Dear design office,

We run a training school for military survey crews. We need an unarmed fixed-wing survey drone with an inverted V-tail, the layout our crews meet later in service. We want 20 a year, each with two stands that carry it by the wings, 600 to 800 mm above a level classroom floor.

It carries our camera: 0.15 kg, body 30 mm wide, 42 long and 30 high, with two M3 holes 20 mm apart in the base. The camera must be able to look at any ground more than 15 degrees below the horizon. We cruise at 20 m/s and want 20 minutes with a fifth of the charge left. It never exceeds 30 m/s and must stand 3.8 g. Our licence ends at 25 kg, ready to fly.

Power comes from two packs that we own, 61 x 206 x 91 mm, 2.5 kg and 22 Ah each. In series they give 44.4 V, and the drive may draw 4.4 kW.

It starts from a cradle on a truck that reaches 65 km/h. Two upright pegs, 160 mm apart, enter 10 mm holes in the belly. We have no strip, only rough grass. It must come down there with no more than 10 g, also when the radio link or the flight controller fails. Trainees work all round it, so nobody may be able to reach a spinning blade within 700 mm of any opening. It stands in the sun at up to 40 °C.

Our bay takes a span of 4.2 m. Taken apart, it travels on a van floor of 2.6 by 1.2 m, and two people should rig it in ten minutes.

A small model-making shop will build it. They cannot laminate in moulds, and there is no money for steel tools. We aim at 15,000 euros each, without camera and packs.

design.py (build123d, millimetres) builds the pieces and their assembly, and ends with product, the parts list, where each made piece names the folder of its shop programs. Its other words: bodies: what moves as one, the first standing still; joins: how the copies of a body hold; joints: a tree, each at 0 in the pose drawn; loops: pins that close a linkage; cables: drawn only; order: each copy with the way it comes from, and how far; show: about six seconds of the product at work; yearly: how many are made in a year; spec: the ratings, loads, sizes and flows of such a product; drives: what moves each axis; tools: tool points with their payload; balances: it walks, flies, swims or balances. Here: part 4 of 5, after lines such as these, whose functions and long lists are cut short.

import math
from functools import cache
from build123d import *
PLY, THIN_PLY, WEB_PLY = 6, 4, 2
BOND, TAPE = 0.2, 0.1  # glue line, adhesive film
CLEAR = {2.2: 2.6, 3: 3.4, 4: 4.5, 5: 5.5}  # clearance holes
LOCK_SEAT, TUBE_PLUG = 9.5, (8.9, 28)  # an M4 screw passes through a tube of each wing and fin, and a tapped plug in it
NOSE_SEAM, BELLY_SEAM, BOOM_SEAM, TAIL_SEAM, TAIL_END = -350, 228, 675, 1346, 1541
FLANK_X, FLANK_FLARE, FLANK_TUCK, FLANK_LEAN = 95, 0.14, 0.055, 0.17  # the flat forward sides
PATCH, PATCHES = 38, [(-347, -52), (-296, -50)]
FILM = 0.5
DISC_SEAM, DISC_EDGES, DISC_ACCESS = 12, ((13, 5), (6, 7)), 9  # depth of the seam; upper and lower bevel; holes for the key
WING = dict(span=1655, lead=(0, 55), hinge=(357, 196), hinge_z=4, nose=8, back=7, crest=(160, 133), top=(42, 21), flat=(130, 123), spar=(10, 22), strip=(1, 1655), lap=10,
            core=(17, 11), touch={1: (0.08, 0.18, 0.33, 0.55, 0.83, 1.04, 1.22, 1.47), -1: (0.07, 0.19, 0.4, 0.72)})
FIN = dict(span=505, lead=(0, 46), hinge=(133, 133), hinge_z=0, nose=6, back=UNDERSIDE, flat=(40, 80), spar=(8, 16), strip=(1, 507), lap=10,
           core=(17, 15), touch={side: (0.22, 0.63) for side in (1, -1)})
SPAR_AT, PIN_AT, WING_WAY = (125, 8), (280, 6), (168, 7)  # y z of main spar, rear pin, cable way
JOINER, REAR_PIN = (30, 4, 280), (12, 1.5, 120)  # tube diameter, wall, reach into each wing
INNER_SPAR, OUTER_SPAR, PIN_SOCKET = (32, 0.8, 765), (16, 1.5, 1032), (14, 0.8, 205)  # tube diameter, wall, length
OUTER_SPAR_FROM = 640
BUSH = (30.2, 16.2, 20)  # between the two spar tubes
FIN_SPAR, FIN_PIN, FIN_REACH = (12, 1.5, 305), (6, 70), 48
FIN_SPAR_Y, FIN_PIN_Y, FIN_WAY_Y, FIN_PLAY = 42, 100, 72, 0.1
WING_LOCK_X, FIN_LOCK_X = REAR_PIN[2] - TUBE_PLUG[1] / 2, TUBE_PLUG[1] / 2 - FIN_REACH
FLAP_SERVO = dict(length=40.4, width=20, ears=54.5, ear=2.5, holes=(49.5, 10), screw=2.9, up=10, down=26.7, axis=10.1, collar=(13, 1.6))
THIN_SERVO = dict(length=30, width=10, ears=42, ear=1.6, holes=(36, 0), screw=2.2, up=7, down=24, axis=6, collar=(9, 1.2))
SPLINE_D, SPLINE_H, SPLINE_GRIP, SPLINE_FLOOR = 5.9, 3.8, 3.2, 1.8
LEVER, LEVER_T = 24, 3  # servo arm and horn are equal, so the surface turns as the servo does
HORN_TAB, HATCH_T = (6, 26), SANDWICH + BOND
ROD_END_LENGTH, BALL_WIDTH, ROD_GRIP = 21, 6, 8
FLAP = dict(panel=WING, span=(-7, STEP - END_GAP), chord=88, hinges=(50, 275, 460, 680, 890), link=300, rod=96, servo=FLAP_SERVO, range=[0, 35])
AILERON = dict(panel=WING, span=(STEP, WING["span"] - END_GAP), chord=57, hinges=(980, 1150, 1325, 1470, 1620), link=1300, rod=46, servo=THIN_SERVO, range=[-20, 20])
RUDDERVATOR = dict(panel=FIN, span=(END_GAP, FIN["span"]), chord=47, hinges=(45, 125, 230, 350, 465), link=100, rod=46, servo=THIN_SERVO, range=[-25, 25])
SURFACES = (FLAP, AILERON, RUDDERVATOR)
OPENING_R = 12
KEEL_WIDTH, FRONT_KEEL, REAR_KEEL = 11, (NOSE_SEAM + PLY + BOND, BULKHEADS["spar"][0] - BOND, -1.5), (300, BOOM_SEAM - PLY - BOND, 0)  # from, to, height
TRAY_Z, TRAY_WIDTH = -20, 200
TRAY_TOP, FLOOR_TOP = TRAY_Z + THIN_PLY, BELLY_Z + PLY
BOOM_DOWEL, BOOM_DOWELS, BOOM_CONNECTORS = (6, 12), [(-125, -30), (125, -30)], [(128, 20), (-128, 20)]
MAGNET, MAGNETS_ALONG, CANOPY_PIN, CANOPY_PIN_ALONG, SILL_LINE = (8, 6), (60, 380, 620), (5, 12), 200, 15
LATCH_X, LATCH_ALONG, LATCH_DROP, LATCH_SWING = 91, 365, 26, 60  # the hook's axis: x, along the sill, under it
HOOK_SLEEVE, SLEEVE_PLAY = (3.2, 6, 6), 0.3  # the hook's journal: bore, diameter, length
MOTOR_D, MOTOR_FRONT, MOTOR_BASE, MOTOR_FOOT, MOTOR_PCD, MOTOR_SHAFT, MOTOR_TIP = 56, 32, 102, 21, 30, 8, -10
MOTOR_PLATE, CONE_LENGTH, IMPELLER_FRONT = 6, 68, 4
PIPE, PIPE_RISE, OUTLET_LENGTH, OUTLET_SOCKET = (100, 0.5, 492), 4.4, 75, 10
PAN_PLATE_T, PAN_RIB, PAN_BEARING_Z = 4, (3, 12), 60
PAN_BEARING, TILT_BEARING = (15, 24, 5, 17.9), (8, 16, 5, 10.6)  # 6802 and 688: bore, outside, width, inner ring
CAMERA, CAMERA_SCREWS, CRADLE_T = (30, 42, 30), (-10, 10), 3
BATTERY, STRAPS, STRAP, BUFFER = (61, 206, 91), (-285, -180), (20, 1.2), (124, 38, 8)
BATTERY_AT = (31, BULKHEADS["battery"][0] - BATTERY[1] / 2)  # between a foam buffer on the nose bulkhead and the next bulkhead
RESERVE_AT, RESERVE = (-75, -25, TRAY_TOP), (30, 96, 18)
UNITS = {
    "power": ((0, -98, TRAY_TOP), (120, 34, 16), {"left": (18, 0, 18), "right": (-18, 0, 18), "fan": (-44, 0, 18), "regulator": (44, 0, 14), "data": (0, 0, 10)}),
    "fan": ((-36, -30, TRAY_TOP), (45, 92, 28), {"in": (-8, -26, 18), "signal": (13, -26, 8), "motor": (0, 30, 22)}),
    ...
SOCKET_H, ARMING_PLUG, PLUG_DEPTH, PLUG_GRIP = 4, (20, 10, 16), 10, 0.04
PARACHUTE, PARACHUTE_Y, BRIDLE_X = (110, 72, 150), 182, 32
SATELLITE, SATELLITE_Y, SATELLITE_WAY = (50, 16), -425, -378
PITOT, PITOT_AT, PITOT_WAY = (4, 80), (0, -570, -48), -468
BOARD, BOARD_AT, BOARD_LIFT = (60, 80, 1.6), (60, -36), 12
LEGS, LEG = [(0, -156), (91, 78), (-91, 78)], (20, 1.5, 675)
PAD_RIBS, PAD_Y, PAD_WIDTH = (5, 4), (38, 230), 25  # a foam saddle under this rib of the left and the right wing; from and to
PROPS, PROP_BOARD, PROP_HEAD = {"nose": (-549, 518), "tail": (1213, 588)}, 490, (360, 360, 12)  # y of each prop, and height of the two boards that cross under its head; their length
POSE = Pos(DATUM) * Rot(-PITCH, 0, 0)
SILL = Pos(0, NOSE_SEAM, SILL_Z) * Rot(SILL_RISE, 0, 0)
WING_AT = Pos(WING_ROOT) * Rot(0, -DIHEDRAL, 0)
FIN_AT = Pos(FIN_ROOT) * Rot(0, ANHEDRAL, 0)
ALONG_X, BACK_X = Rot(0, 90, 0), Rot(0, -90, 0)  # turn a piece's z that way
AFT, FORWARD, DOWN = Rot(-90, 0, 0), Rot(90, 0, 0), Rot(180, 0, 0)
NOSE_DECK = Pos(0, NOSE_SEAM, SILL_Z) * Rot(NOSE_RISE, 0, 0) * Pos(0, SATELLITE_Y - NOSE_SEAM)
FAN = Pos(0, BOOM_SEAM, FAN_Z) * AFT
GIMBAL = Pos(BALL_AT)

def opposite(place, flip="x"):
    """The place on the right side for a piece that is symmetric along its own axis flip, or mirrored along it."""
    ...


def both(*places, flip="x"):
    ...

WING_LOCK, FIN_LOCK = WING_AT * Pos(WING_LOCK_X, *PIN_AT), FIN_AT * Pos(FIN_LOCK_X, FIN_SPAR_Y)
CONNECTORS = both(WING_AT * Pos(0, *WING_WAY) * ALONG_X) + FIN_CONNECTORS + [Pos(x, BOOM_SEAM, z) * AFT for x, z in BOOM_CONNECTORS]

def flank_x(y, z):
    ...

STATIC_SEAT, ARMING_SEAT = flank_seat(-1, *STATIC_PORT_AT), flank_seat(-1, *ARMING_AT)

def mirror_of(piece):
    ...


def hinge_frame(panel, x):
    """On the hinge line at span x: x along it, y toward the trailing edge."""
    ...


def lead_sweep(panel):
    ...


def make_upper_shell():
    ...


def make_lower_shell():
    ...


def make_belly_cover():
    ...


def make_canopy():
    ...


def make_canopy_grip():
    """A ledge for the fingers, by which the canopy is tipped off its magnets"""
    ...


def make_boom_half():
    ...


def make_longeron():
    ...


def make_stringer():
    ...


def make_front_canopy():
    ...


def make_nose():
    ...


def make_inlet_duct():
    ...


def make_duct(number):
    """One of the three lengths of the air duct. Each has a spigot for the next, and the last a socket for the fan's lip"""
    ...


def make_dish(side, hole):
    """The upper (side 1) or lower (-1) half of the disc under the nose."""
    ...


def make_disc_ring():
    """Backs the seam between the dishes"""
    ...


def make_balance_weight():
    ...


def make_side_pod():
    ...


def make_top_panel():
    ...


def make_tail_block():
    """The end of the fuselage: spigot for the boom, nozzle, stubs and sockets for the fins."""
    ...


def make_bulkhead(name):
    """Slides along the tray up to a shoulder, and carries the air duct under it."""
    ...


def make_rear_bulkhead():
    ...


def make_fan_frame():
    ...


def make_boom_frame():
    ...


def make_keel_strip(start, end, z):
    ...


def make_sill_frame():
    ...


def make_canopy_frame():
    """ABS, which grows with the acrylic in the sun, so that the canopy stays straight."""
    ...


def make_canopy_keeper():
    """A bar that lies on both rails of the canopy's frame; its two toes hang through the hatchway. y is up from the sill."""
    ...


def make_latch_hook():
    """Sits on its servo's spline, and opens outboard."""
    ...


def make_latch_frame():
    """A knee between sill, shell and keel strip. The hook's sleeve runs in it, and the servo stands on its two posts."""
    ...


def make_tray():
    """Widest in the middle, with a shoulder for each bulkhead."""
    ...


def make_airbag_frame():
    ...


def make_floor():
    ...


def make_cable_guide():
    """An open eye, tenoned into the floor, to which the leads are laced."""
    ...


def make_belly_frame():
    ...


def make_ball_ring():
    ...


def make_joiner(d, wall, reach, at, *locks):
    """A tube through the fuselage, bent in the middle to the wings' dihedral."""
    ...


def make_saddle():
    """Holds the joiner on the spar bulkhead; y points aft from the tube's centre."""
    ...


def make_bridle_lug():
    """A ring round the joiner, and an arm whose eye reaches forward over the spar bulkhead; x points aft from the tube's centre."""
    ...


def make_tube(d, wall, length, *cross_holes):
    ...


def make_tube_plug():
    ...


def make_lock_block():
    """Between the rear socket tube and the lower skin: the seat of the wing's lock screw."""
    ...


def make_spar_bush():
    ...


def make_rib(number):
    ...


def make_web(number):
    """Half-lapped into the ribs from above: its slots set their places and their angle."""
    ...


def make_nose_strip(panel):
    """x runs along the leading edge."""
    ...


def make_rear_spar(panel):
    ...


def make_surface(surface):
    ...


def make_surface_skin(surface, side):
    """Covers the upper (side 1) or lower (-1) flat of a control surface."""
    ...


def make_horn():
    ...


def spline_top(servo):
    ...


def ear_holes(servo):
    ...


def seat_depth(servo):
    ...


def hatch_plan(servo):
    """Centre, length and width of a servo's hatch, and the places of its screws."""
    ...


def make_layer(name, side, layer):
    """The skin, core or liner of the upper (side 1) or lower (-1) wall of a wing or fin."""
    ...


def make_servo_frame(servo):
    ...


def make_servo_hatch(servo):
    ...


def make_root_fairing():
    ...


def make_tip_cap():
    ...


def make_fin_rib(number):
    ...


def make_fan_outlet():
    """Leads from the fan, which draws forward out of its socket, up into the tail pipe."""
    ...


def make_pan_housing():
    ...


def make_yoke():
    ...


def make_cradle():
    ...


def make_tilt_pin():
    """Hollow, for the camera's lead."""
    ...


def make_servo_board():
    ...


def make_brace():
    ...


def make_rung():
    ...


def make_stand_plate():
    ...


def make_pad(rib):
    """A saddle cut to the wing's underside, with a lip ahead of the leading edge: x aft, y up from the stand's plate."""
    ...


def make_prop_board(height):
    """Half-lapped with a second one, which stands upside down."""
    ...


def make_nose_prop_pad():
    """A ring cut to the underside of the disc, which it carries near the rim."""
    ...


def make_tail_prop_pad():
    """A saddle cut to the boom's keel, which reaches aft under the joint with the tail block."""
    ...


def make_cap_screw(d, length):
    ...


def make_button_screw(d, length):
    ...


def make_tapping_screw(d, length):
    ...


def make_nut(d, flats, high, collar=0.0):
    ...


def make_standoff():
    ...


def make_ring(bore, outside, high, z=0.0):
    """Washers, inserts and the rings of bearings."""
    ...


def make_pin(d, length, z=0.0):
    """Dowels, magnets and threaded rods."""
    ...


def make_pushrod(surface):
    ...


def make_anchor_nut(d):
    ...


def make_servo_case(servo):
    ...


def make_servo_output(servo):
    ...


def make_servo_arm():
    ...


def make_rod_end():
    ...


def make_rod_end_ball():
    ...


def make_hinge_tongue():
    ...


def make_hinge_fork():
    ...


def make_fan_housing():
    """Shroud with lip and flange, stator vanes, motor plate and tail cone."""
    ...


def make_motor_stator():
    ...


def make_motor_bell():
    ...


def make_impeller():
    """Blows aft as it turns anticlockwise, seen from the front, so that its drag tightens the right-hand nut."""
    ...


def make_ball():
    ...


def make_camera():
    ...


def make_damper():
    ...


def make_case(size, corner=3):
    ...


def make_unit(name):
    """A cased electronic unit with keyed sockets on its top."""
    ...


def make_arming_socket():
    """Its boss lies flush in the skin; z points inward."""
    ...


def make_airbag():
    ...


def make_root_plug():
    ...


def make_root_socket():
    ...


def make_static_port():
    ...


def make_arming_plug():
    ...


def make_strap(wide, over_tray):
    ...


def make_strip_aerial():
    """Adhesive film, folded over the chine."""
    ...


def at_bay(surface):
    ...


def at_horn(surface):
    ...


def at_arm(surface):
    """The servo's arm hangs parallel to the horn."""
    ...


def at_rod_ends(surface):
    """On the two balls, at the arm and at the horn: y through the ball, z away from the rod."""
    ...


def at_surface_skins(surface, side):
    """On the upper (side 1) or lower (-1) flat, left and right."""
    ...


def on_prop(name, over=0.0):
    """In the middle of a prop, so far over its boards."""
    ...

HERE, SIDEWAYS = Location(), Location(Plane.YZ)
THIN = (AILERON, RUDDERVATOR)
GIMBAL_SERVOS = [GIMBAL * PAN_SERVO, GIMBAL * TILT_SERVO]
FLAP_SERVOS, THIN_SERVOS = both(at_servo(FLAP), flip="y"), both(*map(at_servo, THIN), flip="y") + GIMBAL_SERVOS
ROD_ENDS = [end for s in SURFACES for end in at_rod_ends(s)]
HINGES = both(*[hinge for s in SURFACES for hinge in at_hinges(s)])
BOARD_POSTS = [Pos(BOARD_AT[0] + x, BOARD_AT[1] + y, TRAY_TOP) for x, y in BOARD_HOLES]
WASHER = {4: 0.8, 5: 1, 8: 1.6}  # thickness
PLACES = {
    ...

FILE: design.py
    "Spar bush": both(*[WING_AT * Pos(x, *SPAR_AT) * BACK_X for x in (OUTER_SPAR_FROM + BUSH[2], INNER_SPAR[2])]),
    "Rear socket tube": both(WING_AT * Pos(0, *PIN_AT) * ALONG_X),
    "Left rear spar": [WING_AT * hinge_frame(WING, 0)],
    "Right rear spar": [opposite(WING_AT * hinge_frame(WING, 0))],
    "Left tip cap": [WING_AT * Pos(WING["span"] + BOND, 0)],
    "Right tip cap": [opposite(WING_AT * Pos(WING["span"] + BOND, 0))],
    "Lock block": both(WING_LOCK),
    # Fins
    "Left upper fin skin": [FIN_AT],
    "Left upper fin core": [FIN_AT],
    "Left upper fin liner": [FIN_AT],
    "Right upper fin skin": [opposite(FIN_AT)],
    "Right upper fin core": [opposite(FIN_AT)],
    "Right upper fin liner": [opposite(FIN_AT)],
    "Left lower fin skin": [FIN_AT],
    "Left lower fin core": [FIN_AT],
    "Left lower fin liner": [FIN_AT],
    "Right lower fin skin": [opposite(FIN_AT)],
    "Right lower fin core": [opposite(FIN_AT)],
    "Right lower fin liner": [opposite(FIN_AT)],
    "Fin rib 1": both(FIN_AT, flip="z"),
    "Fin rib 2": both(FIN_AT, flip="z"),
    "Fin rib 3": both(FIN_AT, flip="z"),
    "Fin spar": both(FIN_AT * Pos(-FIN_REACH, FIN_SPAR_Y) * ALONG_X),
    "Fin pin": both(FIN_AT * Pos(-FIN_REACH, FIN_PIN_Y) * ALONG_X),
    "Fin rear spar": both(FIN_AT * hinge_frame(FIN, 0), flip="z"),
    "Fin nose strip": both(FIN_AT * Rot(0, 0, lead_sweep(FIN)), flip="z"),
    # Locks: wing and fin on the left, then on the right. Connectors: left and right of the wings, the fins and the boom
    "Tube plug": both(WING_LOCK * BACK_X, FIN_LOCK * ALONG_X),
    "Lock screw": both(*[lock * DOWN * Pos(0, 0, LOCK_SEAT) for lock in (WING_LOCK, FIN_LOCK)]),
    "Root socket": CONNECTORS,
    "Root plug": CONNECTORS,
    # Control surfaces and their drives: flap, aileron and ruddervator on the left, then on the right
    "Left flap": [WING_AT * hinge_frame(WING, 0)],
    "Right flap": [opposite(WING_AT * hinge_frame(WING, 0))],
    "Left aileron": [WING_AT * hinge_frame(WING, 0)],
    "Right aileron": [opposite(WING_AT * hinge_frame(WING, 0))],
    "Left ruddervator": [FIN_AT * hinge_frame(FIN, 0)],
    "Right ruddervator": [opposite(FIN_AT * hinge_frame(FIN, 0))],
    "Upper flap skin": at_surface_skins(FLAP, 1),
    "Lower flap skin": at_surface_skins(FLAP, -1),
    "Upper aileron skin": at_surface_skins(AILERON, 1),
    "Lower aileron skin": at_surface_skins(AILERON, -1),
    "Upper ruddervator skin": at_surface_skins(RUDDERVATOR, 1),
    "Lower ruddervator skin": at_surface_skins(RUDDERVATOR, -1),
    "Hinge tongue": HINGES,
    "Hinge fork": HINGES,
    "Control horn": both(*[at_horn(s) * Pos(-LEVER_T / 2, 0) * SIDEWAYS for s in SURFACES], flip="z"),
    "Flap servo frame": both(at_bay(FLAP) * Pos(*hatch_plan(FLAP_SERVO)[0], -seat_depth(FLAP_SERVO))),
    "Thin servo frame": both(*[at_bay(s) * Pos(*hatch_plan(THIN_SERVO)[0], -seat_depth(THIN_SERVO)) for s in THIN]),
    "Left flap servo hatch": [at_bay(FLAP)],
    "Right flap servo hatch": [opposite(at_bay(FLAP))],
    "Left thin servo hatch": [at_bay(s) for s in THIN],
    "Right thin servo hatch": [opposite(at_bay(s)) for s in THIN],
    "Hatch screw": both(*[at_bay(s) * Pos(*p, -seat_depth(s["servo"]) - HATCH_T) * DOWN for s in SURFACES for p in hatch_plan(s["servo"])[3]]),
    "Flap servo case": FLAP_SERVOS,
    "Flap servo output": FLAP_SERVOS,
    "Flap servo screw": [s * Pos(*p, FLAP_SERVO["ear"]) for s in FLAP_SERVOS for p in ear_holes(FLAP_SERVO)],
    "Thin servo case": THIN_SERVOS,
    "Thin servo output": THIN_SERVOS,
    "Thin servo screw": [s * Pos(p) * (Pos(0, 0, THIN_SERVO["ear"]) if k < 4 else DOWN) for k, s in enumerate(THIN_SERVOS) for p in ear_holes(THIN_SERVO)],
    "Servo arm": both(*[at_arm(s) * SIDEWAYS for s in SURFACES]),
    "Spline screw": both(*[at_arm(s) * SIDEWAYS for s in SURFACES]) + [s * Pos(0, 0, spline_top(THIN_SERVO) + SPLINE_FLOOR) for s in GIMBAL_SERVOS],
    "Rod end": both(*ROD_ENDS),
    "Rod end ball": both(*ROD_ENDS),
    "Rod end screw": both(*[p * Pos(0, BALL_WIDTH / 2) * AFT for p in ROD_ENDS]),
    "Rod nut": both(*[p * DOWN * Pos(0, 0, ROD_END_LENGTH) for p in ROD_ENDS]),
    "Long pushrod": both(at_rod_ends(FLAP)[0] * Pos(0, 0, ROD_GRIP - ROD_END_LENGTH)),
    "Short pushrod": both(*[at_rod_ends(s)[0] * Pos(0, 0, ROD_GRIP - ROD_END_LENGTH) for s in THIN]),
    # Equipment
    "Battery": both(Pos(*BATTERY_AT, TRAY_TOP)),
    "Battery strap": [Pos(0, y, TRAY_Z) for y in STRAPS],
    "Reserve strap": [Pos(*RESERVE_AT[:2], TRAY_Z)],
    "Battery buffer": [Pos(0, NOSE_SEAM + PLY, TRAY_TOP + BUFFER[1] / 2) * AFT],
    "Power module": [Pos(UNITS["power"][0])],
    "Arming socket": [ARMING_SEAT],
    "Regulator": [Pos(UNITS["regulator"][0])],
    "Reserve battery": [Pos(UNITS["reserve"][0])],
    "Reserve regulator": [Pos(UNITS["reserve regulator"][0])],
    "Flight controller": [Pos(UNITS["controller"][0])],
    "Recovery trigger": [Pos(UNITS["trigger"][0])],
    "Telemetry radio": [Pos(UNITS["radio"][0])],
    "Receiver": [Pos(UNITS["receiver"][0])],
    "Airspeed sensor": [Pos(UNITS["air"][0])],
    "Speed controller": [Pos(UNITS["fan"][0])],
    "Arming plug": [ARMING_SEAT * Pos(0, 0, PLUG_DEPTH) * DOWN],
    "Servo board": [Pos(*BOARD_AT, TRAY_TOP + BOARD_LIFT)],
    "Board standoff": BOARD_POSTS,
    "Standoff screw": [p * DOWN * Pos(0, 0, THIN_PLY) for p in BOARD_POSTS],
    "Board screw": [p * Pos(0, 0, BOARD_LIFT + BOARD[2]) for p in BOARD_POSTS],
    "Satellite receiver": [NOSE_DECK * Pos(0, 0, BOND / 2)],
    "Pitot tube": [Pos(PITOT_AT) * AFT],
    "Static port": [STATIC_SEAT],
    "Parachute": [Pos(0, PARACHUTE_Y, TRAY_TOP)],
    "Left strip aerial": [HERE],
    "Right strip aerial": [HERE],
    "Patch aerial": both(*[Location(Plane((flank_x(y, z), y, z), (FLANK_FLARE, 1, 0), (1, -FLANK_FLARE, -FLANK_TUCK)).offset(TAPE)) for y, z in PATCHES]),
}


def fitted(name, piece):
    return [POSE * place * piece for place in PLACES[name]]


if __name__ == "__main__":
    assembly = Compound(children=[
        *fitted("Stand leg", make_tube(*LEG)),  # Stand leg
        *fitted("Stand brace", make_brace()),  # Stand brace
        *fitted("Stand rung", make_rung()),  # Stand rung
        *fitted("Stand plate", make_stand_plate()),  # Stand plate
        *fitted("Left pad", make_pad(PAD_RIBS[0])),  # Left pad
        *fitted("Right pad", make_pad(PAD_RIBS[1])),  # Right pad
        *fitted("Nose prop board", make_prop_board(PROPS["nose"][1])),  # Nose prop board
        *fitted("Tail prop board", make_prop_board(PROPS["tail"][1])),  # Tail prop board
        *fitted("Prop head", make_case(PROP_HEAD, OPENING_R)),  # Prop head
        *fitted("Nose prop pad", make_nose_prop_pad()),  # Nose prop pad
        *fitted("Tail prop pad", make_tail_prop_pad()),  # Tail prop pad
        *fitted("Upper shell", make_upper_shell()),  # Upper shell
        *fitted("Lower shell", make_lower_shell()),  # Lower shell
        *fitted("Nose bulkhead", make_bulkhead("nose")),  # Nose bulkhead
        *fitted("Battery bulkhead", make_bulkhead("battery")),  # Battery bulkhead
        *fitted("Spar bulkhead", make_bulkhead("spar")),  # Spar bulkhead
        *fitted("Belly bulkhead", make_bulkhead("belly")),  # Belly bulkhead
        *fitted("Rear bulkhead", make_rear_bulkhead()),  # Rear bulkhead
        *fitted("Front keel strip", make_keel_strip(*FRONT_KEEL)),  # Front keel strip
        *fitted("Rear keel strip", make_keel_strip(*REAR_KEEL)),  # Rear keel strip
        *fitted("Sill frame", make_sill_frame()),  # Sill frame
        *fitted("Tray", make_tray()),  # Tray
        *fitted("Floor", make_floor()),  # Floor
        *fitted("Cable guide", make_cable_guide()),  # Cable guide
        *fitted("Front duct", make_duct(1)),  # Front duct
        *fitted("Middle duct", make_duct(2)),  # Middle duct
        *fitted("Rear duct", make_duct(3)),  # Rear duct
        *fitted("Wing joiner", make_joiner(*JOINER, SPAR_AT)),  # Wing joiner
        *fitted("Rear joiner", make_joiner(*REAR_PIN, PIN_AT, *both(WING_LOCK))),  # Rear joiner
        *fitted("Joiner saddle", make_saddle()),  # Joiner saddle
        *fitted("Bridle lug", make_bridle_lug()),  # Bridle lug
        *fitted("Saddle bolt", make_cap_screw(4, 20)),  # Saddle bolt
        *fitted("Saddle washer", make_ring(4.3, 9, WASHER[4])),  # Saddle washer
        *fitted("Saddle nut", make_nut(4, 7, 3.2, 1.8)),  # Saddle nut
        *fitted("Left root fairing", make_root_fairing()),  # Left root fairing
        *fitted("Right root fairing", mirror_of(make_root_fairing())),  # Right root fairing
        *fitted("Left side pod", make_side_pod()),  # Left side pod
        *fitted("Right side pod", mirror_of(make_side_pod())),  # Right side pod
        *fitted("Airbag frame", make_airbag_frame()),  # Airbag frame
        *fitted("Airbag anchor nut", make_anchor_nut(4)),  # Airbag anchor nut
        *fitted("Airbag", make_airbag()),  # Airbag
        *fitted("Airbag screw", make_button_screw(4, 12)),  # Airbag screw
        *fitted("Canopy", make_canopy()),  # Canopy
        *fitted("Canopy frame", make_canopy_frame()),  # Canopy frame
        *fitted("Canopy grip", make_canopy_grip()),  # Canopy grip
        *fitted("Canopy magnet", make_pin(*MAGNET)),  # Canopy magnet
        *fitted("Sill magnet", make_pin(*MAGNET)),  # Sill magnet
        *fitted("Canopy pin", make_pin(*CANOPY_PIN)),  # Canopy pin
        *fitted("Canopy keeper", make_canopy_keeper()),  # Canopy keeper
        *fitted("Left latch frame", make_latch_frame()),  # Left latch frame
        *fitted("Right latch frame", mirror_of(make_latch_frame())),  # Right latch frame
        *fitted("Left latch hook", make_latch_hook()),  # Left latch hook
        *fitted("Right latch hook", mirror_of(make_latch_hook())),  # Right latch hook
        *fitted("Hook sleeve", make_ring(*HOOK_SLEEVE)),  # Hook sleeve
        *fitted("Hook screw", make_button_screw(3, 16)),  # Hook screw
        *fitted("Latch servo case", make_servo_case(THIN_SERVO)),  # Latch servo case
        *fitted("Latch servo output", make_servo_output(THIN_SERVO)),  # Latch servo output
        *fitted("Latch servo screw", make_tapping_screw(2.2, 6.5)),  # Latch servo screw
        *fitted("Front canopy", make_front_canopy()),  # Front canopy
        *fitted("Nose", make_nose()),  # Nose
        *fitted("Inlet duct", make_inlet_duct()),  # Inlet duct
        *fitted("Nose insert", make_ring(4, 5, 8, -8)),  # Nose insert
        *fitted("Nose washer", make_ring(4.3, 9, WASHER[4])),  # Nose washer
        *fitted("Nose screw", make_cap_screw(4, 14)),  # Nose screw
        *fitted("Upper dish", make_dish(1, CLEAR[4])),  # Upper dish
        *fitted("Balance weight", make_balance_weight()),  # Balance weight
        *fitted("Disc screw", make_cap_screw(4, 14)),  # Disc screw
        *fitted("Disc ring", make_disc_ring()),  # Disc ring
        *fitted("Lower dish", make_dish(-1, DISC_ACCESS)),  # Lower dish
        *fitted("Belly cover", make_belly_cover()),  # Belly cover
        *fitted("Belly frame", make_belly_frame()),  # Belly frame
        *fitted("Dome ring", make_ball_ring()),  # Dome ring
        *fitted("Camera dome", make_ball()),  # Camera dome
        *fitted("Belly anchor nut", make_anchor_nut(4)),  # Belly anchor nut
        *fitted("Belly screw", make_button_screw(4, 12)),  # Belly screw
        *fitted("Damper", make_damper()),  # Damper
        *fitted("Damper foot screw", make_button_screw(4, 10)),  # Damper foot screw
        *fitted("Damper head screw", make_button_screw(4, 8)),  # Damper head screw
        *fitted("Pan housing", make_pan_housing()),  # Pan housing
        *fitted("Pan bearing outer ring", make_ring(PAN_BEARING[3] + 0.1, *PAN_BEARING[1:3])),  # Pan bearing outer ring
        *fitted("Pan bearing inner ring", make_ring(PAN_BEARING[0], PAN_BEARING[3], PAN_BEARING[2])),  # Pan bearing inner ring
        *fitted("Camera yoke", make_yoke()),  # Camera yoke
        *fitted("Tilt bearing outer ring", make_ring(TILT_BEARING[3] + 0.1, *TILT_BEARING[1:3])),  # Tilt bearing outer ring
        *fitted("Tilt bearing inner ring", make_ring(TILT_BEARING[0], TILT_BEARING[3], TILT_BEARING[2])),  # Tilt bearing inner ring
        *fitted("Tilt pin", make_tilt_pin()),  # Tilt pin
        *fitted("Camera cradle", make_cradle()),  # Camera cradle
        *fitted("Camera", make_camera()),  # Camera
        *fitted("Camera screw", make_button_screw(3, 6)),  # Camera screw
        *fitted("Left boom half", make_boom_half()),  # Left boom half
        *fitted("Right boom half", mirror_of(make_boom_half())),  # Right boom half
        *fitted("Fan frame", make_fan_frame()),  # Fan frame
        *fitted("Boom frame", make_boom_frame()),  # Boom frame
        *fitted("Longeron", make_longeron()),  # Longeron
        *fitted("Stringer", make_stringer()),  # Stringer
        *fitted("Tail block", make_tail_block()),  # Tail block
        *fitted("Top panel", make_top_panel()),  # Top panel
        *fitted("Boom anchor nut", make_anchor_nut(5)),  # Boom anchor nut
        *fitted("Boom washer", make_ring(5.3, 10, WASHER[5])),  # Boom washer
        *fitted("Boom bolt", make_cap_screw(5, 16)),  # Boom bolt
        *fitted("Boom dowel", make_pin(*BOOM_DOWEL)),  # Boom dowel
        *fitted("Fan housing", make_fan_housing()),  # Fan housing
        *fitted("Fan outlet", make_fan_outlet()),  # Fan outlet
        *fitted("Fan bolt", make_cap_screw(4, 12)),  # Fan bolt
        *fitted("Fan anchor nut", make_anchor_nut(4)),  # Fan anchor nut
        *fitted("Motor stator", make_motor_stator()),  # Motor stator
        *fitted("Motor bell", make_motor_bell()),  # Motor bell
        *fitted("Impeller", make_impeller()),  # Impeller
        *fitted("Impeller washer", make_ring(8.4, 16, WASHER[8])),  # Impeller washer
        *fitted("Impeller nut", make_nut(8, 13, 6.8, 2.4)),  # Impeller nut
        *fitted("Motor screw", make_cap_screw(4, 12)),  # Motor screw
        *fitted("Tail pipe", make_tube(*PIPE)),  # Tail pipe
        *fitted("Left upper wing skin", make_layer("wing", 1, "skin")),  # Left upper wing skin
        *fitted("Left upper wing core", make_layer("wing", 1, "core")),  # Left upper wing core
        *fitted("Left upper wing liner", make_layer("wing", 1, "liner")),  # Left upper wing liner
        *fitted("Right upper wing skin", mirror_of(make_layer("wing", 1, "skin"))),  # Right upper wing skin
        *fitted("Right upper wing core", mirror_of(make_layer("wing", 1, "core"))),  # Right upper wing core
        *fitted("Right upper wing liner", mirror_of(make_layer("wing", 1, "liner"))),  # Right upper wing liner
        *fitted("Left lower wing skin", make_layer("wing", -1, "skin")),  # Left lower wing skin
        *fitted("Left lower wing core", make_layer("wing", -1, "core")),  # Left lower wing core
        *fitted("Left lower wing liner", make_layer("wing", -1, "liner")),  # Left lower wing liner
        *fitted("Right lower wing skin", mirror_of(make_layer("wing", -1, "skin"))),  # Right lower wing skin
        *fitted("Right lower wing core", mirror_of(make_layer("wing", -1, "core"))),  # Right lower wing core
        *fitted("Right lower wing liner", mirror_of(make_layer("wing", -1, "liner"))),  # Right lower wing liner
        *fitted("Wing rib 1", make_rib(1)),  # Wing rib 1
        *fitted("Wing rib 2", make_rib(2)),  # Wing rib 2
        *fitted("Wing rib 3", make_rib(3)),  # Wing rib 3
        *fitted("Wing rib 4", make_rib(4)),  # Wing rib 4
        *fitted("Wing rib 5", make_rib(5)),  # Wing rib 5
        *fitted("Wing rib 6", make_rib(6)),  # Wing rib 6
        *fitted("Wing rib 7", make_rib(7)),  # Wing rib 7
        *fitted("Wing rib 8", make_rib(8)),  # Wing rib 8
        *fitted("Wing web 1", make_web(1)),  # Wing web 1
        *fitted("Wing web 2", make_web(2)),  # Wing web 2
        *fitted("Wing web 3", make_web(3)),  # Wing web 3
        *fitted("Left nose strip", make_nose_strip(WING)),  # Left nose strip
        *fitted("Right nose strip", mirror_of(make_nose_strip(WING))),  # Right nose strip
        *fitted("Inner spar", make_tube(*INNER_SPAR)),  # Inner spar
        *fitted("Outer spar", make_tube(*OUTER_SPAR)),  # Outer spar
        *fitted("Spar bush", make_spar_bush()),  # Spar bush
        *fitted("Rear socket tube", make_tube(*PIN_SOCKET, WING_LOCK_X)),  # Rear socket tube
        *fitted("Left rear spar", make_rear_spar(WING)),  # Left rear spar
        *fitted("Right rear spar", mirror_of(make_rear_spar(WING))),  # Right rear spar
        *fitted("Left tip cap", make_tip_cap()),  # Left tip cap
        *fitted("Right tip cap", mirror_of(make_tip_cap())),  # Right tip cap
        *fitted("Lock block", make_lock_block()),  # Lock block
        *fitted("Left upper fin skin", make_layer("fin", 1, "skin")),  # Left upper fin skin
        *fitted("Left upper fin core", make_layer("fin", 1, "core")),  # Left upper fin core
        *fitted("Left upper fin liner", make_layer("fin", 1, "liner")),  # Left upper fin liner
        *fitted("Right upper fin skin", mirror_of(make_layer("fin", 1, "skin"))),  # Right upper fin skin
        *fitted("Right upper fin core", mirror_of(make_layer("fin", 1, "core"))),  # Right upper fin core
        *fitted("Right upper fin liner", mirror_of(make_layer("fin", 1, "liner"))),  # Right upper fin liner
        *fitted("Left lower fin skin", make_layer("fin", -1, "skin")),  # Left lower fin skin
        *fitted("Left lower fin core", make_layer("fin", -1, "core")),  # Left lower fin core
        *fitted("Left lower fin liner", make_layer("fin", -1, "liner")),  # Left lower fin liner
        *fitted("Right lower fin skin", mirror_of(make_layer("fin", -1, "skin"))),  # Right lower fin skin
        *fitted("Right lower fin core", mirror_of(make_layer("fin", -1, "core"))),  # Right lower fin core
        *fitted("Right lower fin liner", mirror_of(make_layer("fin", -1, "liner"))),  # Right lower fin liner
        *fitted("Fin rib 1", make_fin_rib(1)),  # Fin rib 1
        *fitted("Fin rib 2", make_fin_rib(2)),  # Fin rib 2
        *fitted("Fin rib 3", make_fin_rib(3)),  # Fin rib 3
        *fitted("Fin spar", make_tube(*FIN_SPAR, FIN_REACH + FIN_LOCK_X)),  # Fin spar
        *fitted("Fin pin", make_pin(*FIN_PIN)),  # Fin pin
        *fitted("Fin rear spar", make_rear_spar(FIN)),  # Fin rear spar
        *fitted("Fin nose strip", make_nose_strip(FIN)),  # Fin nose strip
        *fitted("Tube plug", make_tube_plug()),  # Tube plug
        *fitted("Lock screw", make_cap_screw(4, 16)),  # Lock screw
        *fitted("Root socket", make_root_socket()),  # Root socket
        *fitted("Root plug", make_root_plug()),  # Root plug
        *fitted("Left flap", make_surface(FLAP)),  # Left flap
        *fitted("Right flap", mirror_of(make_surface(FLAP))),  # Right flap
        *fitted("Left aileron", make_surface(AILERON)),  # Left aileron
        *fitted("Right aileron", mirror_of(make_surface(AILERON))),  # Right aileron
        *fitted("Left ruddervator", make_surface(RUDDERVATOR)),  # Left ruddervator
        *fitted("Right ruddervator", mirror_of(make_surface(RUDDERVATOR))),  # Right ruddervator
        *fitted("Upper flap skin", make_surface_skin(FLAP, 1)),  # Upper flap skin
        *fitted("Lower flap skin", make_surface_skin(FLAP, -1)),  # Lower flap skin
        *fitted("Upper aileron skin", make_surface_skin(AILERON, 1)),  # Upper aileron skin
        *fitted("Lower aileron skin", make_surface_skin(AILERON, -1)),  # Lower aileron skin
        *fitted("Upper ruddervator skin", make_surface_skin(RUDDERVATOR, 1)),  # Upper ruddervator skin
        *fitted("Lower ruddervator skin", make_surface_skin(RUDDERVATOR, -1)),  # Lower ruddervator skin
        *fitted("Hinge tongue", make_hinge_tongue()),  # Hinge tongue
        *fitted("Hinge fork", make_hinge_fork()),  # Hinge fork
        *fitted("Control horn", make_horn()),  # Control horn
        *fitted("Flap servo frame", make_servo_frame(FLAP_SERVO)),  # Flap servo frame
        *fitted("Thin servo frame", make_servo_frame(THIN_SERVO)),  # Thin servo frame
        *fitted("Left flap servo hatch", make_servo_hatch(FLAP_SERVO)),  # Left flap servo hatch
        *fitted("Right flap servo hatch", mirror_of(make_servo_hatch(FLAP_SERVO))),  # Right flap servo hatch
        *fitted("Left thin servo hatch", make_servo_hatch(THIN_SERVO)),  # Left thin servo hatch
        *fitted("Right thin servo hatch", mirror_of(make_servo_hatch(THIN_SERVO))),  # Right thin servo hatch
        *fitted("Hatch screw", make_tapping_screw(2.2, 6.5)),  # Hatch screw
        *fitted("Flap servo case", make_servo_case(FLAP_SERVO)),  # Flap servo case
        *fitted("Flap servo output", make_servo_output(FLAP_SERVO)),  # Flap servo output
        *fitted("Flap servo screw", make_tapping_screw(2.9, 9.5)),  # Flap servo screw
        *fitted("Thin servo case", make_servo_case(THIN_SERVO)),  # Thin servo case
        *fitted("Thin servo output", make_servo_output(THIN_SERVO)),  # Thin servo output
        *fitted("Thin servo screw", make_tapping_screw(2.2, 6.5)),  # Thin servo screw
        *fitted("Servo arm", make_servo_arm()),  # Servo arm
        *fitted("Spline screw", make_button_screw(3, 6)),  # Spline screw
        *fitted("Rod end", make_rod_end()),  # Rod end
        *fitted("Rod end ball", make_rod_end_ball()),  # Rod end ball
        *fitted("Rod end screw", make_cap_screw(3, 10)),  # Rod end screw
        *fitted("Rod nut", make_nut(3, 5.5, 1.5)),  # Rod nut
        *fitted("Long pushrod", make_pushrod(FLAP)),  # Long pushrod
        *fitted("Short pushrod", make_pushrod(AILERON)),  # Short pushrod
        *fitted("Battery", make_case(BATTERY, 4)),  # Battery
        *fitted("Battery strap", make_strap(2 * BATTERY_AT[0] + BATTERY[0], BATTERY[2])),  # Battery strap
        *fitted("Reserve strap", make_strap(RESERVE[0], RESERVE[2])),  # Reserve strap
        *fitted("Battery buffer", make_case(BUFFER)),  # Battery buffer
        *fitted("Power module", make_unit("power")),  # Power module
        *fitted("Arming socket", make_arming_socket()),  # Arming socket
        *fitted("Regulator", make_unit("regulator")),  # Regulator
        *fitted("Reserve battery", make_unit("reserve")),  # Reserve battery
        *fitted("Reserve regulator", make_unit("reserve regulator")),  # Reserve regulator
        *fitted("Flight controller", make_unit("controller")),  # Flight controller
        *fitted("Recovery trigger", make_unit("trigger")),  # Recovery trigger
        *fitted("Telemetry radio", make_unit("radio")),  # Telemetry radio
        *fitted("Receiver", make_unit("receiver")),  # Receiver
        *fitted("Airspeed sensor", make_unit("air")),  # Airspeed sensor
        *fitted("Speed controller", make_unit("fan")),  # Speed controller
        *fitted("Arming plug", make_arming_plug()),  # Arming plug
        *fitted("Servo board", make_servo_board()),  # Servo board
        *fitted("Board standoff", make_standoff()),  # Board standoff
        *fitted("Standoff screw", make_button_screw(3, 8)),  # Standoff screw
        *fitted("Board screw", make_button_screw(3, 6)),  # Board screw
        *fitted("Satellite receiver", make_pin(*SATELLITE)),  # Satellite receiver
        *fitted("Pitot tube", make_ring(PITOT[0] / 2, *PITOT)),  # Pitot tube
        *fitted("Static port", make_static_port()),  # Static port
        *fitted("Parachute", make_case(PARACHUTE, 20)),  # Parachute
        *fitted("Left strip aerial", make_strip_aerial()),  # Left strip aerial
        *fitted("Right strip aerial", mirror_of(make_strip_aerial())),  # Right strip aerial
        *fitted("Patch aerial", make_case((PATCH, PATCH, FILM), 2)),  # Patch aerial
    ])


# ======== The product

def made(name, material, finish):
    return {name: {"folder": name.lower().replace(" ", "_"), "material": material, "finish": finish}}


def unit(name, material, finish, grams, *threads):
    return {"bought": name, "material": material, "finish": finish, "grams": grams, **({"threads": list(threads)} if threads else {})}

def thread(d, start, end, male=False):
    return {"male": male, "d": d, "pitch": {3: 0.5, 4: 0.7, 5: 0.8, 8: 1.25}[d], "from": list(start), "to": list(end)}


WHITE, DARK, BLACK, BARE_GLASS = "#eef1f4 paint", "#12283c paint", "black plastic", "#e2e6cf plastic"
FLAP_SERVO_NAME = "flap servo 40 x 20, digital, coreless, steel gears, 180 deg, 6.8 V, 2 N m"
THIN_SERVO_NAME = "thin wing servo 30 x 10, digital, coreless, steel gears, 180 deg, 6.8 V, 0.9 N m"
MOTOR_NAME = "brushless outrunner motor 56 x 70, 700 KV, shaft 8, 44.4 V 4400 W"
ROD_END_NAME, HINGE_NAME = "ball link for pushrods, M3, tapered shank, bore 3", "pin hinge for control surfaces, nylon, stems 3"
PIECES = {
    **made("Stand leg", "mild steel S235", "black paint"),
    **made("Stand brace", "mild steel S235", "black paint"),
    **made("Stand rung", "mild steel S235", "black paint"),
    **made("Stand plate", "mild steel S235", "black paint"),
    **made("Left pad", "foam", "black"),
    **made("Right pad", "foam", "black"),
    **made("Nose prop board", "plywood", "plywood"),
    **made("Tail prop board", "plywood", "plywood"),
    **made("Prop head", "plywood", "plywood"),
    **made("Nose prop pad", "foam", "black"),
    **made("Tail prop pad", "foam", "black"),
    **made("Upper shell", "ABS", WHITE),
    **made("Lower shell", "ABS", WHITE),
    **made("Nose bulkhead", "plywood", "plywood"),
    **made("Battery bulkhead", "plywood", "plywood"),
    **made("Spar bulkhead", "plywood", "plywood"),
    **made("Belly bulkhead", "plywood", "plywood"),
    **made("Rear bulkhead", "plywood", "plywood"),
    **made("Front keel strip", "plywood", "plywood"),
    **made("Rear keel strip", "plywood", "plywood"),
    **made("Sill frame", "plywood", "plywood"),
    **made("Tray", "plywood", "plywood"),
    **made("Floor", "plywood", "plywood"),
    **made("Cable guide", "plywood", "plywood"),
    **made("Front duct", "PA12", "dark grey plastic"),
    **made("Middle duct", "PA12", "dark grey plastic"),
    **made("Rear duct", "PA12", "dark grey plastic"),
    **made("Wing joiner", "aluminium 6061-T6", "aluminium"),
    **made("Rear joiner", "aluminium 6061-T6", "aluminium"),
    **made("Joiner saddle", "aluminium 6061-T6", "aluminium"),
    **made("Bridle lug", "aluminium 6061-T6", "aluminium"),
    "Saddle bolt": {"bought": "ISO4762 M4x20"},
    "Saddle washer": {"bought": "ISO7089 M4"},
    "Saddle nut": {"bought": "ISO10511 M4"},
    **made("Left root fairing", "PA12", WHITE),
    **made("Right root fairing", "PA12", WHITE),
    **made("Left side pod", "PA12", WHITE),
    **made("Right side pod", "PA12", WHITE),
    **made("Airbag frame", "plywood", "plywood"),
    "Airbag anchor nut": unit("bond-in self-locking anchor nut M4, perforated flange 15, steel", "mild steel", "zinc steel", 2, thread(4, (0, 0, -5.6), (0, 0, 1.1))),
    "Airbag": unit("vented landing airbag for 25 kg, 900 x 600 x 450, packed behind a flush lid, with its own blower and cell", "ABS", WHITE, 480),
    "Airbag screw": {"bought": "ISO7380 M4x12"},
    **made("Canopy", "acrylic", DARK),
    **made("Canopy frame", "ABS", BLACK),
    **made("Canopy grip", "PA12", DARK),
    "Canopy magnet": {"bought": "MAGNET 8x6"},
    "Sill magnet": {"bought": "MAGNET 8x6"},
    "Canopy pin": {"bought": "ISO2338 5x12"},
    **made("Canopy keeper", "aluminium 6061-T6", "aluminium"),
    **made("Left latch frame", "PA12", "white plastic"),
    **made("Right latch frame", "PA12", "white plastic"),
    **made("Left latch hook", "PA12", BLACK),
    **made("Right latch hook", "PA12", BLACK),
    "Hook sleeve": unit("spacer sleeve for M3, 6 x 3.2 x 6, aluminium", "aluminium", "aluminium", 0.3),
    "Hook screw": {"bought": "ISO7380 M3x16"},
    "Latch servo case": unit(THIN_SERVO_NAME, "aluminium", "#b02020 paint", 26.8),
    "Latch servo output": unit(THIN_SERVO_NAME, "steel", "steel", 1.2, thread(3, (0, 0, spline_top(THIN_SERVO)), (0, 0, spline_top(THIN_SERVO) - 5.5))),
    "Latch servo screw": {"bought": "TAPPING 2.2x6.5"},
    **made("Front canopy", "PA12", DARK),
    **made("Nose", "PA12", WHITE),
    **made("Inlet duct", "PA12", "#101c28 paint"),
    "Nose insert": {"bought": "INSERT M4x8"},
    "Nose washer": {"bought": "ISO7089 M4"},
    "Nose screw": {"bought": "ISO4762 M4x14"},
    **made("Upper dish", "ABS", WHITE),
    **made("Balance weight", "mild steel S235", "zinc steel"),
    "Disc screw": {"bought": "ISO4762 M4x14"},
    **made("Disc ring", "plywood", "plywood"),
    **made("Lower dish", "ABS", WHITE),
    **made("Belly cover", "ABS", WHITE),
    **made("Belly frame", "plywood", "plywood"),
    **made("Dome ring", "plywood", "plywood"),
    "Camera dome": unit("optical acrylic globe 200 with neck 172", "acrylic", "clear", 238),
    "Belly anchor nut": unit("bond-in self-locking anchor nut M4, perforated flange 15, steel", "mild steel", "zinc steel", 2, thread(4, (0, 0, -5.6), (0, 0, 1.1))),
    "Belly screw": {"bought": "ISO7380 M4x12"},
    "Damper": unit("waisted vibration mount 15 x 15 M4, two tapped holes", "rubber", "black", 7, thread(4, (0, 0, 0), (0, 0, 5)), thread(4, (0, 0, 15), (0, 0, 10))),
    "Damper foot screw": {"bought": "ISO7380 M4x10"},
    "Damper head screw": {"bought": "ISO7380 M4x8"},
    **made("Pan housing", "PA12", "grey plastic"),
    "Pan bearing outer ring": {"bought": "BEARING 6802"},
    "Pan bearing inner ring": {"bought": "BEARING 6802"},
    **made("Camera yoke", "PA12", BLACK),
    "Tilt bearing outer ring": {"bought": "BEARING 688"},
    "Tilt bearing inner ring": {"bought": "BEARING 688"},
    **made("Tilt pin", "aluminium 6061-T6", "aluminium"),
    **made("Camera cradle", "PA12", BLACK),
    "Camera": unit("survey camera module with lens, 5 V 2 W", "aluminium", "black paint", 90, *[thread(3, (0, y, -CAMERA[2] / 2), (0, y, 5 - CAMERA[2] / 2)) for y in CAMERA_SCREWS]),
    "Camera screw": {"bought": "ISO7380 M3x6"},
    **made("Left boom half", "ABS", WHITE),
    **made("Right boom half", "ABS", WHITE),
    **made("Fan frame", "plywood", "plywood"),
    **made("Boom frame", "plywood", "plywood"),
    **made("Longeron", "spruce", "spruce"),
    **made("Stringer", "spruce", "spruce"),
    **made("Tail block", "PA12", WHITE),
    **made("Top panel", "acrylic", "#0c4f8e plastic"),
    "Boom anchor nut": unit("bond-in self-locking anchor nut M5, perforated flange 17, steel", "mild steel", "zinc steel", 3, thread(5, (0, 0, -5.6), (0, 0, 1.1))),
    "Boom washer": {"bought": "ISO7089 M5"},
    "Boom bolt": {"bought": "ISO4762 M5x16"},
    "Boom dowel": {"bought": "ISO2338 6x12"},
    "Fan housing": unit("ducted fan housing 120 with stator vanes and motor seat, machined aluminium", "aluminium", "black paint", 280),
    **made("Fan outlet", "PA12", "dark grey plastic"),
    "Fan bolt": {"bought": "ISO4762 M4x12"},
    "Fan anchor nut": unit("bond-in self-locking anchor nut M4, perforated flange 15, steel", "mild steel", "zinc steel", 2, thread(4, (0, 0, -5.6), (0, 0, 1.1))),
    "Motor stator": unit(MOTOR_NAME, "steel", "copper", 440, *[thread(4, *[(Rot(0, 0, 45 + 90 * k) * Pos(MOTOR_PCD / 2, 0, MOTOR_BASE - z)).position for z in (0, 7.5)]) for k in range(4)]),
    "Motor bell": unit(MOTOR_NAME, "steel", "black paint", 230, thread(8, (0, 0, MOTOR_TIP), (0, 0, IMPELLER_FRONT + 4), True)),
    "Impeller": unit("ducted fan impeller 120, 12 blades on an aluminium hub with two drive holes, balanced, 32000 rpm at most", "aluminium", "black paint", 110),
    "Impeller washer": {"bought": "ISO7089 M8"},
    "Impeller nut": {"bought": "ISO7040 M8"},
    "Motor screw": {"bought": "ISO4762 M4x12"},
    **made("Tail pipe", "PC", "dark grey plastic"),
    **made("Left upper wing skin", "G10 laminate", WHITE),
    **made("Left upper wing core", "foam", "white"),
    **made("Left upper wing liner", "G10 laminate", BARE_GLASS),
    **made("Right upper wing skin", "G10 laminate", WHITE),
    **made("Right upper wing core", "foam", "white"),
    **made("Right upper wing liner", "G10 laminate", BARE_GLASS),
    **made("Left lower wing skin", "G10 laminate", WHITE),
    **made("Left lower wing core", "foam", "white"),
    **made("Left lower wing liner", "G10 laminate", BARE_GLASS),
    **made("Right lower wing skin", "G10 laminate", WHITE),
    **made("Right lower wing core", "foam", "white"),
    **made("Right lower wing liner", "G10 laminate", BARE_GLASS),
    **made("Wing rib 1", "plywood", "plywood"),
    **made("Wing rib 2", "plywood", "plywood"),
    **made("Wing rib 3", "plywood", "plywood"),
    **made("Wing rib 4", "plywood", "plywood"),
    **made("Wing rib 5", "plywood", "plywood"),
    **made("Wing rib 6", "plywood", "plywood"),
    **made("Wing rib 7", "plywood", "plywood"),
    **made("Wing rib 8", "plywood", "plywood"),
    **made("Wing web 1", "plywood", "plywood"),
    **made("Wing web 2", "plywood", "plywood"),
    **made("Wing web 3", "plywood", "plywood"),
    **made("Left nose strip", "ABS", WHITE),
    **made("Right nose strip", "ABS", WHITE),
    **made("Inner spar", "aluminium 7075-T6", "aluminium"),
    **made("Outer spar", "aluminium 7075-T6", "aluminium"),
    **made("Spar bush", "aluminium 6061-T6", "aluminium"),
    **made("Rear socket tube", "aluminium 6061-T6", "aluminium"),
    **made("Left rear spar", "spruce", "spruce"),
    **made("Right rear spar", "spruce", "spruce"),
    **made("Left tip cap", "PA12", WHITE),
    **made("Right tip cap", "PA12", WHITE),
    **made("Lock block", "PA12", "white plastic"),
    **made("Left upper fin skin", "G10 laminate", WHITE),
    **made("Left upper fin core", "foam", "white"),
    **made("Left upper fin liner", "G10 laminate", BARE_GLASS),
    **made("Right upper fin skin", "G10 laminate", WHITE),
    **made("Right upper fin core", "foam", "white"),
    **made("Right upper fin liner", "G10 laminate", BARE_GLASS),
    **made("Left lower fin skin", "G10 laminate", WHITE),
    **made("Left lower fin core", "foam", "white"),
    **made("Left lower fin liner", "G10 laminate", BARE_GLASS),
    **made("Right lower fin skin", "G10 laminate", WHITE),
    **made("Right lower fin core", "foam", "white"),
    **made("Right lower fin liner", "G10 laminate", BARE_GLASS),
    **made("Fin rib 1", "PA12", "white plastic"),
    **made("Fin rib 2", "PA12", "white plastic"),
    **made("Fin rib 3", "PA12", "white plastic"),
    **made("Fin spar", "aluminium 7075-T6", "aluminium"),
    "Fin pin": {"bought": "ISO2338 6x70"},
    **made("Fin rear spar", "spruce", WHITE),
    **made("Fin nose strip", "ABS", WHITE),
    **made("Tube plug", "aluminium 6061-T6", "aluminium"),
    "Lock screw": {"bought": "ISO4762 M4x16"},
    "Root socket": unit("six-pole panel socket for wing roots, keyed, gold contacts, 10 A", "PA6", "green plastic", 3),
    "Root plug": unit("six-pole panel plug for wing roots, keyed, gold contacts, 10 A", "PA6", "green plastic", 3),
    **made("Left flap", "spruce", WHITE),
    **made("Right flap", "spruce", WHITE),
    **made("Left aileron", "spruce", WHITE),
    **made("Right aileron", "spruce", WHITE),
    **made("Left ruddervator", "spruce", WHITE),
    **made("Right ruddervator", "spruce", WHITE),
    **made("Upper flap skin", "G10 laminate", WHITE),
    **made("Lower flap skin", "G10 laminate", WHITE),
    **made("Upper aileron skin", "G10 laminate", WHITE),
    **made("Lower aileron skin", "G10 laminate", WHITE),
    **made("Upper ruddervator skin", "G10 laminate", WHITE),
    **made("Lower ruddervator skin", "G10 laminate", WHITE),
    "Hinge tongue": unit(HINGE_NAME, "PA6", "white plastic", 0.2),
    "Hinge fork": unit(HINGE_NAME, "PA6", "white plastic", 0.3),
    **made("Control horn", "aluminium 6061-T6", "aluminium"),
    **made("Flap servo frame", "PA12", "white plastic"),
    **made("Thin servo frame", "PA12", "white plastic"),
    **made("Left flap servo hatch", "PA12", "white plastic"),
    **made("Right flap servo hatch", "PA12", "white plastic"),
    **made("Left thin servo hatch", "PA12", "white plastic"),
    **made("Right thin servo hatch", "PA12", "white plastic"),
    "Hatch screw": {"bought": "TAPPING 2.2x6.5"},
    "Flap servo case": unit(FLAP_SERVO_NAME, "PA6-GF30", BLACK, 58.8),
    "Flap servo output": unit(FLAP_SERVO_NAME, "steel", "steel", 1.2, thread(3, (0, 0, spline_top(FLAP_SERVO)), (0, 0, spline_top(FLAP_SERVO) - 5.5))),
    "Flap servo screw": {"bought": "TAPPING 2.9x9.5"},
    "Thin servo case": unit(THIN_SERVO_NAME, "aluminium", "#b02020 paint", 26.8),
    "Thin servo output": unit(THIN_SERVO_NAME, "steel", "steel", 1.2, thread(3, (0, 0, spline_top(THIN_SERVO)), (0, 0, spline_top(THIN_SERVO) - 5.5))),
    "Thin servo screw": {"bought": "TAPPING 2.2x6.5"},
    "Servo arm": unit("aluminium servo arm, 25-tooth spline, 24 long, M3", "aluminium", "#b02020 paint", 2, thread(3, (0, -LEVER, 0), (0, -LEVER, -LEVER_T))),
    "Spline screw": {"bought": "ISO7380 M3x6"},
    "Rod end": unit(ROD_END_NAME, "zinc steel", "zinc steel", 4.5, thread(3, (0, 0, -ROD_END_LENGTH), (0, 0, ROD_GRIP + 2 - ROD_END_LENGTH))),
    "Rod end ball": unit(ROD_END_NAME, "bearing steel", "chrome", 1.5),
    "Rod end screw": {"bought": "ISO4762 M3x10"},
    "Rod nut": {"bought": "ISO4035 M3"},
    "Long pushrod": {"bought": "ROD M3x70"},
    "Short pushrod": {"bought": "ROD M3x20"},
    "Battery": unit("lithium polymer battery 6S 22.2 V 22 Ah 25 C, with protection board and thermistor", "lithium polymer", "#2858b0 plastic", 2490),
    "Battery strap": {**unit("hook-and-loop battery strap 20 x 600", "fabric", "black", 12), "flexible": True},
    "Reserve strap": {**unit("hook-and-loop battery strap 20 x 200, non-slip", "fabric", "black", 4), "flexible": True},
    **made("Battery buffer", "foam", "black"),
    "Power module": unit("power module for two packs in series, 44.4 V, current sensor, fuses 125 A and 5 A", "ABS", BLACK, 70),
    "Arming socket": unit("arming switch socket, anti-spark, 150 A, with sense contact", "ABS", "yellow plastic", 25),
    "Regulator": unit("dual regulator 44.4 V to 6.8 V 15 A and 5 V 3 A, with ideal diodes at its outputs", "aluminium", "aluminium", 45),
    "Reserve battery": unit("lithium iron phosphate battery 2S 6.6 V 2.1 Ah 10 C, with protection board, thermistor and a 20 A switch that takes over under 6 V", "lithium polymer", "#2858b0 plastic", 110),
    "Reserve regulator": unit("step-down regulator 6.8 V to 5 V 3 A, low dropout", "ABS", BLACK, 11),
    "Flight controller": unit("flight controller 5 V 3 W, two inertial units, barometer, nine pulse outputs, second supply input", "ABS", "dark grey plastic", 60),
    "Recovery trigger": unit("flight termination unit with its own cell and sensors, throttle cut-out and four timed 5 V 2 A release outputs", "ABS", "orange plastic", 35),
    "Telemetry radio": unit("telemetry and video radio 900 MHz, 5 V 4 W", "aluminium", "aluminium", 25),
    "Receiver": unit("radio control receiver 2.4 GHz, 5 V 0.5 W", "ABS", BLACK, 15),
    "Airspeed sensor": unit("differential pressure sensor 5 V", "ABS", BLACK, 8),
    "Speed controller": unit("brushless speed controller 44.4 V 130 A, with speed limit, heat sink and capacitors", "aluminium", "aluminium", 190),
    "Arming plug": unit("arming loop plug, anti-spark, 150 A", "PA6", "red plastic", 12),
    **made("Servo board", "FR4", "green"),
    "Board standoff": unit("hexagon standoff M3 x 12, female-female, 5.5 across flats, brass", "brass", "brass", 2, thread(3, (0, 0, 0), (0, 0, BOARD_LIFT))),
    "Standoff screw": {"bought": "ISO7380 M3x8"},
    "Board screw": {"bought": "ISO7380 M3x6"},
    "Satellite receiver": unit("satellite receiver with compass, 5 V 0.5 W", "ABS", BLACK, 32),
    "Pitot tube": unit("pitot tube 4 x 80", "aluminium", "black paint", 3),
    "Static port": unit("static port with flange 10, brass, stem 2.9 x 8", "brass", WHITE, 0.6),
    "Parachute": unit("spring-ejected recovery parachute for 25 kg, 300 N over 130 mm, 5 V release", "ABS", "orange plastic", 800),
    "Left strip aerial": unit("adhesive film aerial 900 MHz", "PET", "#3a4a5c plastic", 5),
    "Right strip aerial": unit("adhesive film aerial 900 MHz", "PET", "#3a4a5c plastic", 5),
    "Patch aerial": unit("adhesive film aerial 2.4 GHz", "PET", "#3a4a5c plastic", 1),
}


def copies(*names):
    return [f"{name}-{k + 1}" for name in names for k in range(len(PLACES[name]))]


def share(name, k, among):
    """The copies that fall to the k-th of so many equal sets."""
    each = len(PLACES[name]) // among
    return copies(name)[k * each:(k + 1) * each]


def place_of(copy):
    name, _, number = copy.rpartition("-")
    return PLACES[name][int(number) - 1]


def point(place):
    return [round(v, 3) for v in (POSE * place).position]


def way(direction, frame=HERE):
    return [round(v, 6) for v in (POSE * frame * Pos(Vector(direction).normalized())).position - (POSE * frame).position]


X, Y, Z = Vector(1, 0, 0), Vector(0, 1, 0), Vector(0, 0, 1)
SIDES = ("Left", "Right")


def linkage(k):
    """The copies of the k-th control surface's drive."""
    side, kind = divmod(k, 3)
    name = f"{SIDES[side]} {('flap', 'aileron', 'ruddervator')[kind]}"
    size, n = ("Thin", 2 * side + kind) if kind else ("Flap", side + 1)
    return dict(name=name.lower(), surface=SURFACES[kind], blade=f"{name}-1", horn=f"Control horn-{k + 1}", arm=f"Servo arm-{k + 1}", spline_screw=f"Spline screw-{k + 1}",
                case=f"{size} servo case-{n}", output=f"{size} servo output-{n}", frame=f"{size} servo frame-{n}", hatch=f"{SIDES[side]} {size.lower()} servo hatch-{max(kind, 1)}",
                servo_screws=share(f"{size} servo screw", n - 1, 6 if kind else 2), rod=f"{'Short' if kind else 'Long'} pushrod-{n}",
                spar=f"Fin rear spar-{side + 1}" if kind == 2 else f"{SIDES[side]} rear spar-1", liner=f"{SIDES[side]} lower {'fin' if kind == 2 else 'wing'} liner-1",
                covers=[f"{half} {name.split()[1]} skin-{side + 1}" for half in ("Upper", "Lower")],
                **{key: share(piece, k, 6) for key, piece in dict(hatch_screws="Hatch screw", ends="Rod end", balls="Rod end ball", ball_screws="Rod end screw", nuts="Rod nut", tongues="Hinge tongue", forks="Hinge fork").items()})


LINKAGES = [linkage(k) for k in range(6)]

# ---- Bodies, joints and drives
BODIES = {
    "airframe": ["Lower shell-1"],
    **{f"{side.lower()} stand": [f"{side} pad-1", *(copy for name in ("Stand leg", "Stand brace", "Stand rung", "Stand plate") for copy in share(name, k, 2))] for k, side in enumerate(SIDES)},
    "nose prop": ["Prop head-1", *copies("Nose prop board", "Nose prop pad")],
    "tail prop": ["Prop head-2", *copies("Tail prop board", "Tail prop pad")],
    "fan": copies("Motor bell", "Impeller", "Impeller washer", "Impeller nut"),
    "yoke": [*copies("Camera yoke", "Pan bearing inner ring", "Tilt bearing outer ring"), "Thin servo output-5", "Spline screw-7", "Thin servo case-6", *share("Thin servo screw", 5, 6)],
    "camera": [*copies("Camera cradle", "Camera", "Camera screw", "Tilt pin", "Tilt bearing inner ring"), "Thin servo output-6", "Spline screw-8"]}
JOINTS = [
    *[{"name": f"{side.lower()} stand", "type": "slide", "on": "airframe", "moves": f"{side.lower()} stand", "at": point(place_of(f"{side} pad-1")), "axis": [0, -1, 0], "range": [0, 400], "loose": True} for side in SIDES],
    *[{"name": f"{name} prop", "type": "slide", "on": "airframe", "moves": f"{name} prop", "at": point(on_prop(name, PROP_HEAD[2])), "axis": [0, away, 0], "range": [0, 100], "loose": True} for name, away in (("nose", -1), ("tail", 1))],
    {"name": "fan", "type": "hinge", "on": "airframe", "moves": "fan", "at": point(FAN * Pos(0, 0, MOTOR_FRONT)), "axis": way(-Z, FAN)},
    {"name": "pan", "type": "hinge", "on": "airframe", "moves": "yoke", "at": point(GIMBAL * Pos(0, 0, PAN_BEARING_Z)), "axis": way(Z), "range": [-90, 90]},
    {"name": "tilt", "type": "hinge", "on": "yoke", "moves": "camera", "at": point(GIMBAL), "axis": way(X), "range": [-10, 170]}]  # over the nadir and on aft: with the pan it sees all of the ground
FLAP_RATING, THIN_RATING = {"rated": 0.7, "peak": 2, "speed": 375}, {"rated": 0.3, "peak": 0.9, "speed": 500}
DRIVES = [
    {"joint": "fan", "by": ["Motor stator-1", "Motor bell-1"], "rated": 1, "peak": 1.3, "speed": 168000},
    {"joint": "pan", "by": ["Thin servo case-5", "Thin servo output-5"], **THIN_RATING},
    {"joint": "tilt", "by": ["Thin servo case-6", "Thin servo output-6"], **THIN_RATING}]
LOOPS = []
for link in LINKAGES:
    name, axis, travel = link["name"], way(-X, place_of(link["blade"])), link["surface"]["range"]
    BODIES[name] = [link["blade"], *link["covers"], link["horn"], link["balls"][1], link["ball_screws"][1], *link["forks"]]
    BODIES[f"{name} servo"] = [link["output"], link["arm"], link["spline_screw"], link["balls"][0], link["ball_screws"][0]]
    BODIES[f"{name} rod"] = [link["rod"], *link["ends"], *link["nuts"]]
    JOINTS += [
        {"name": name, "type": "hinge", "on": "airframe", "moves": name, "at": point(place_of(link["forks"][1])), "axis": axis, "range": travel},
        {"name": f"{name} servo", "type": "hinge", "on": "airframe", "moves": f"{name} servo", "at": point(place_of(link["arm"])), "axis": axis},
        {"name": f"{name} rod", "type": "hinge", "on": f"{name} servo", "moves": f"{name} rod", "at": point(place_of(link["balls"][0])), "axis": axis}]
    LOOPS.append({"between": [f"{name} rod", name], "at": point(place_of(link["balls"][1])), "axis": axis})
    DRIVES.append({"joint": name, "by": [link["case"], link["output"]], **(FLAP_RATING if link["surface"] is FLAP else THIN_RATING)})

LATCHES = [dict(name=f"{side.lower()} latch", frame=f"{side} latch frame-1", hook=f"{side} latch hook-1", sleeve=f"Hook sleeve-{k + 1}", screw=f"Hook screw-{k + 1}",
                case=f"Latch servo case-{k + 1}", output=f"Latch servo output-{k + 1}", servo_screws=share("Latch servo screw", k, 2), keel=f"Front keel strip-{k + 1}") for k, side in enumerate(SIDES)]
for latch, shutting in zip(LATCHES, (-Y, Y)):
    name = latch["name"]
    BODIES[name] = [latch["hook"], latch["output"], latch["sleeve"], latch["screw"]]
    JOINTS.append({"name": name, "type": "hinge", "on": "airframe", "moves": name, "at": point(place_of(latch["sleeve"])), "axis": way(shutting, SILL), "range": [0, LATCH_SWING]})
    DRIVES.append({"joint": name, "by": [latch["case"], latch["output"]], "rated": 0.2, "peak": 0.65, "speed": 360})  # on the recovery trigger's 5 V
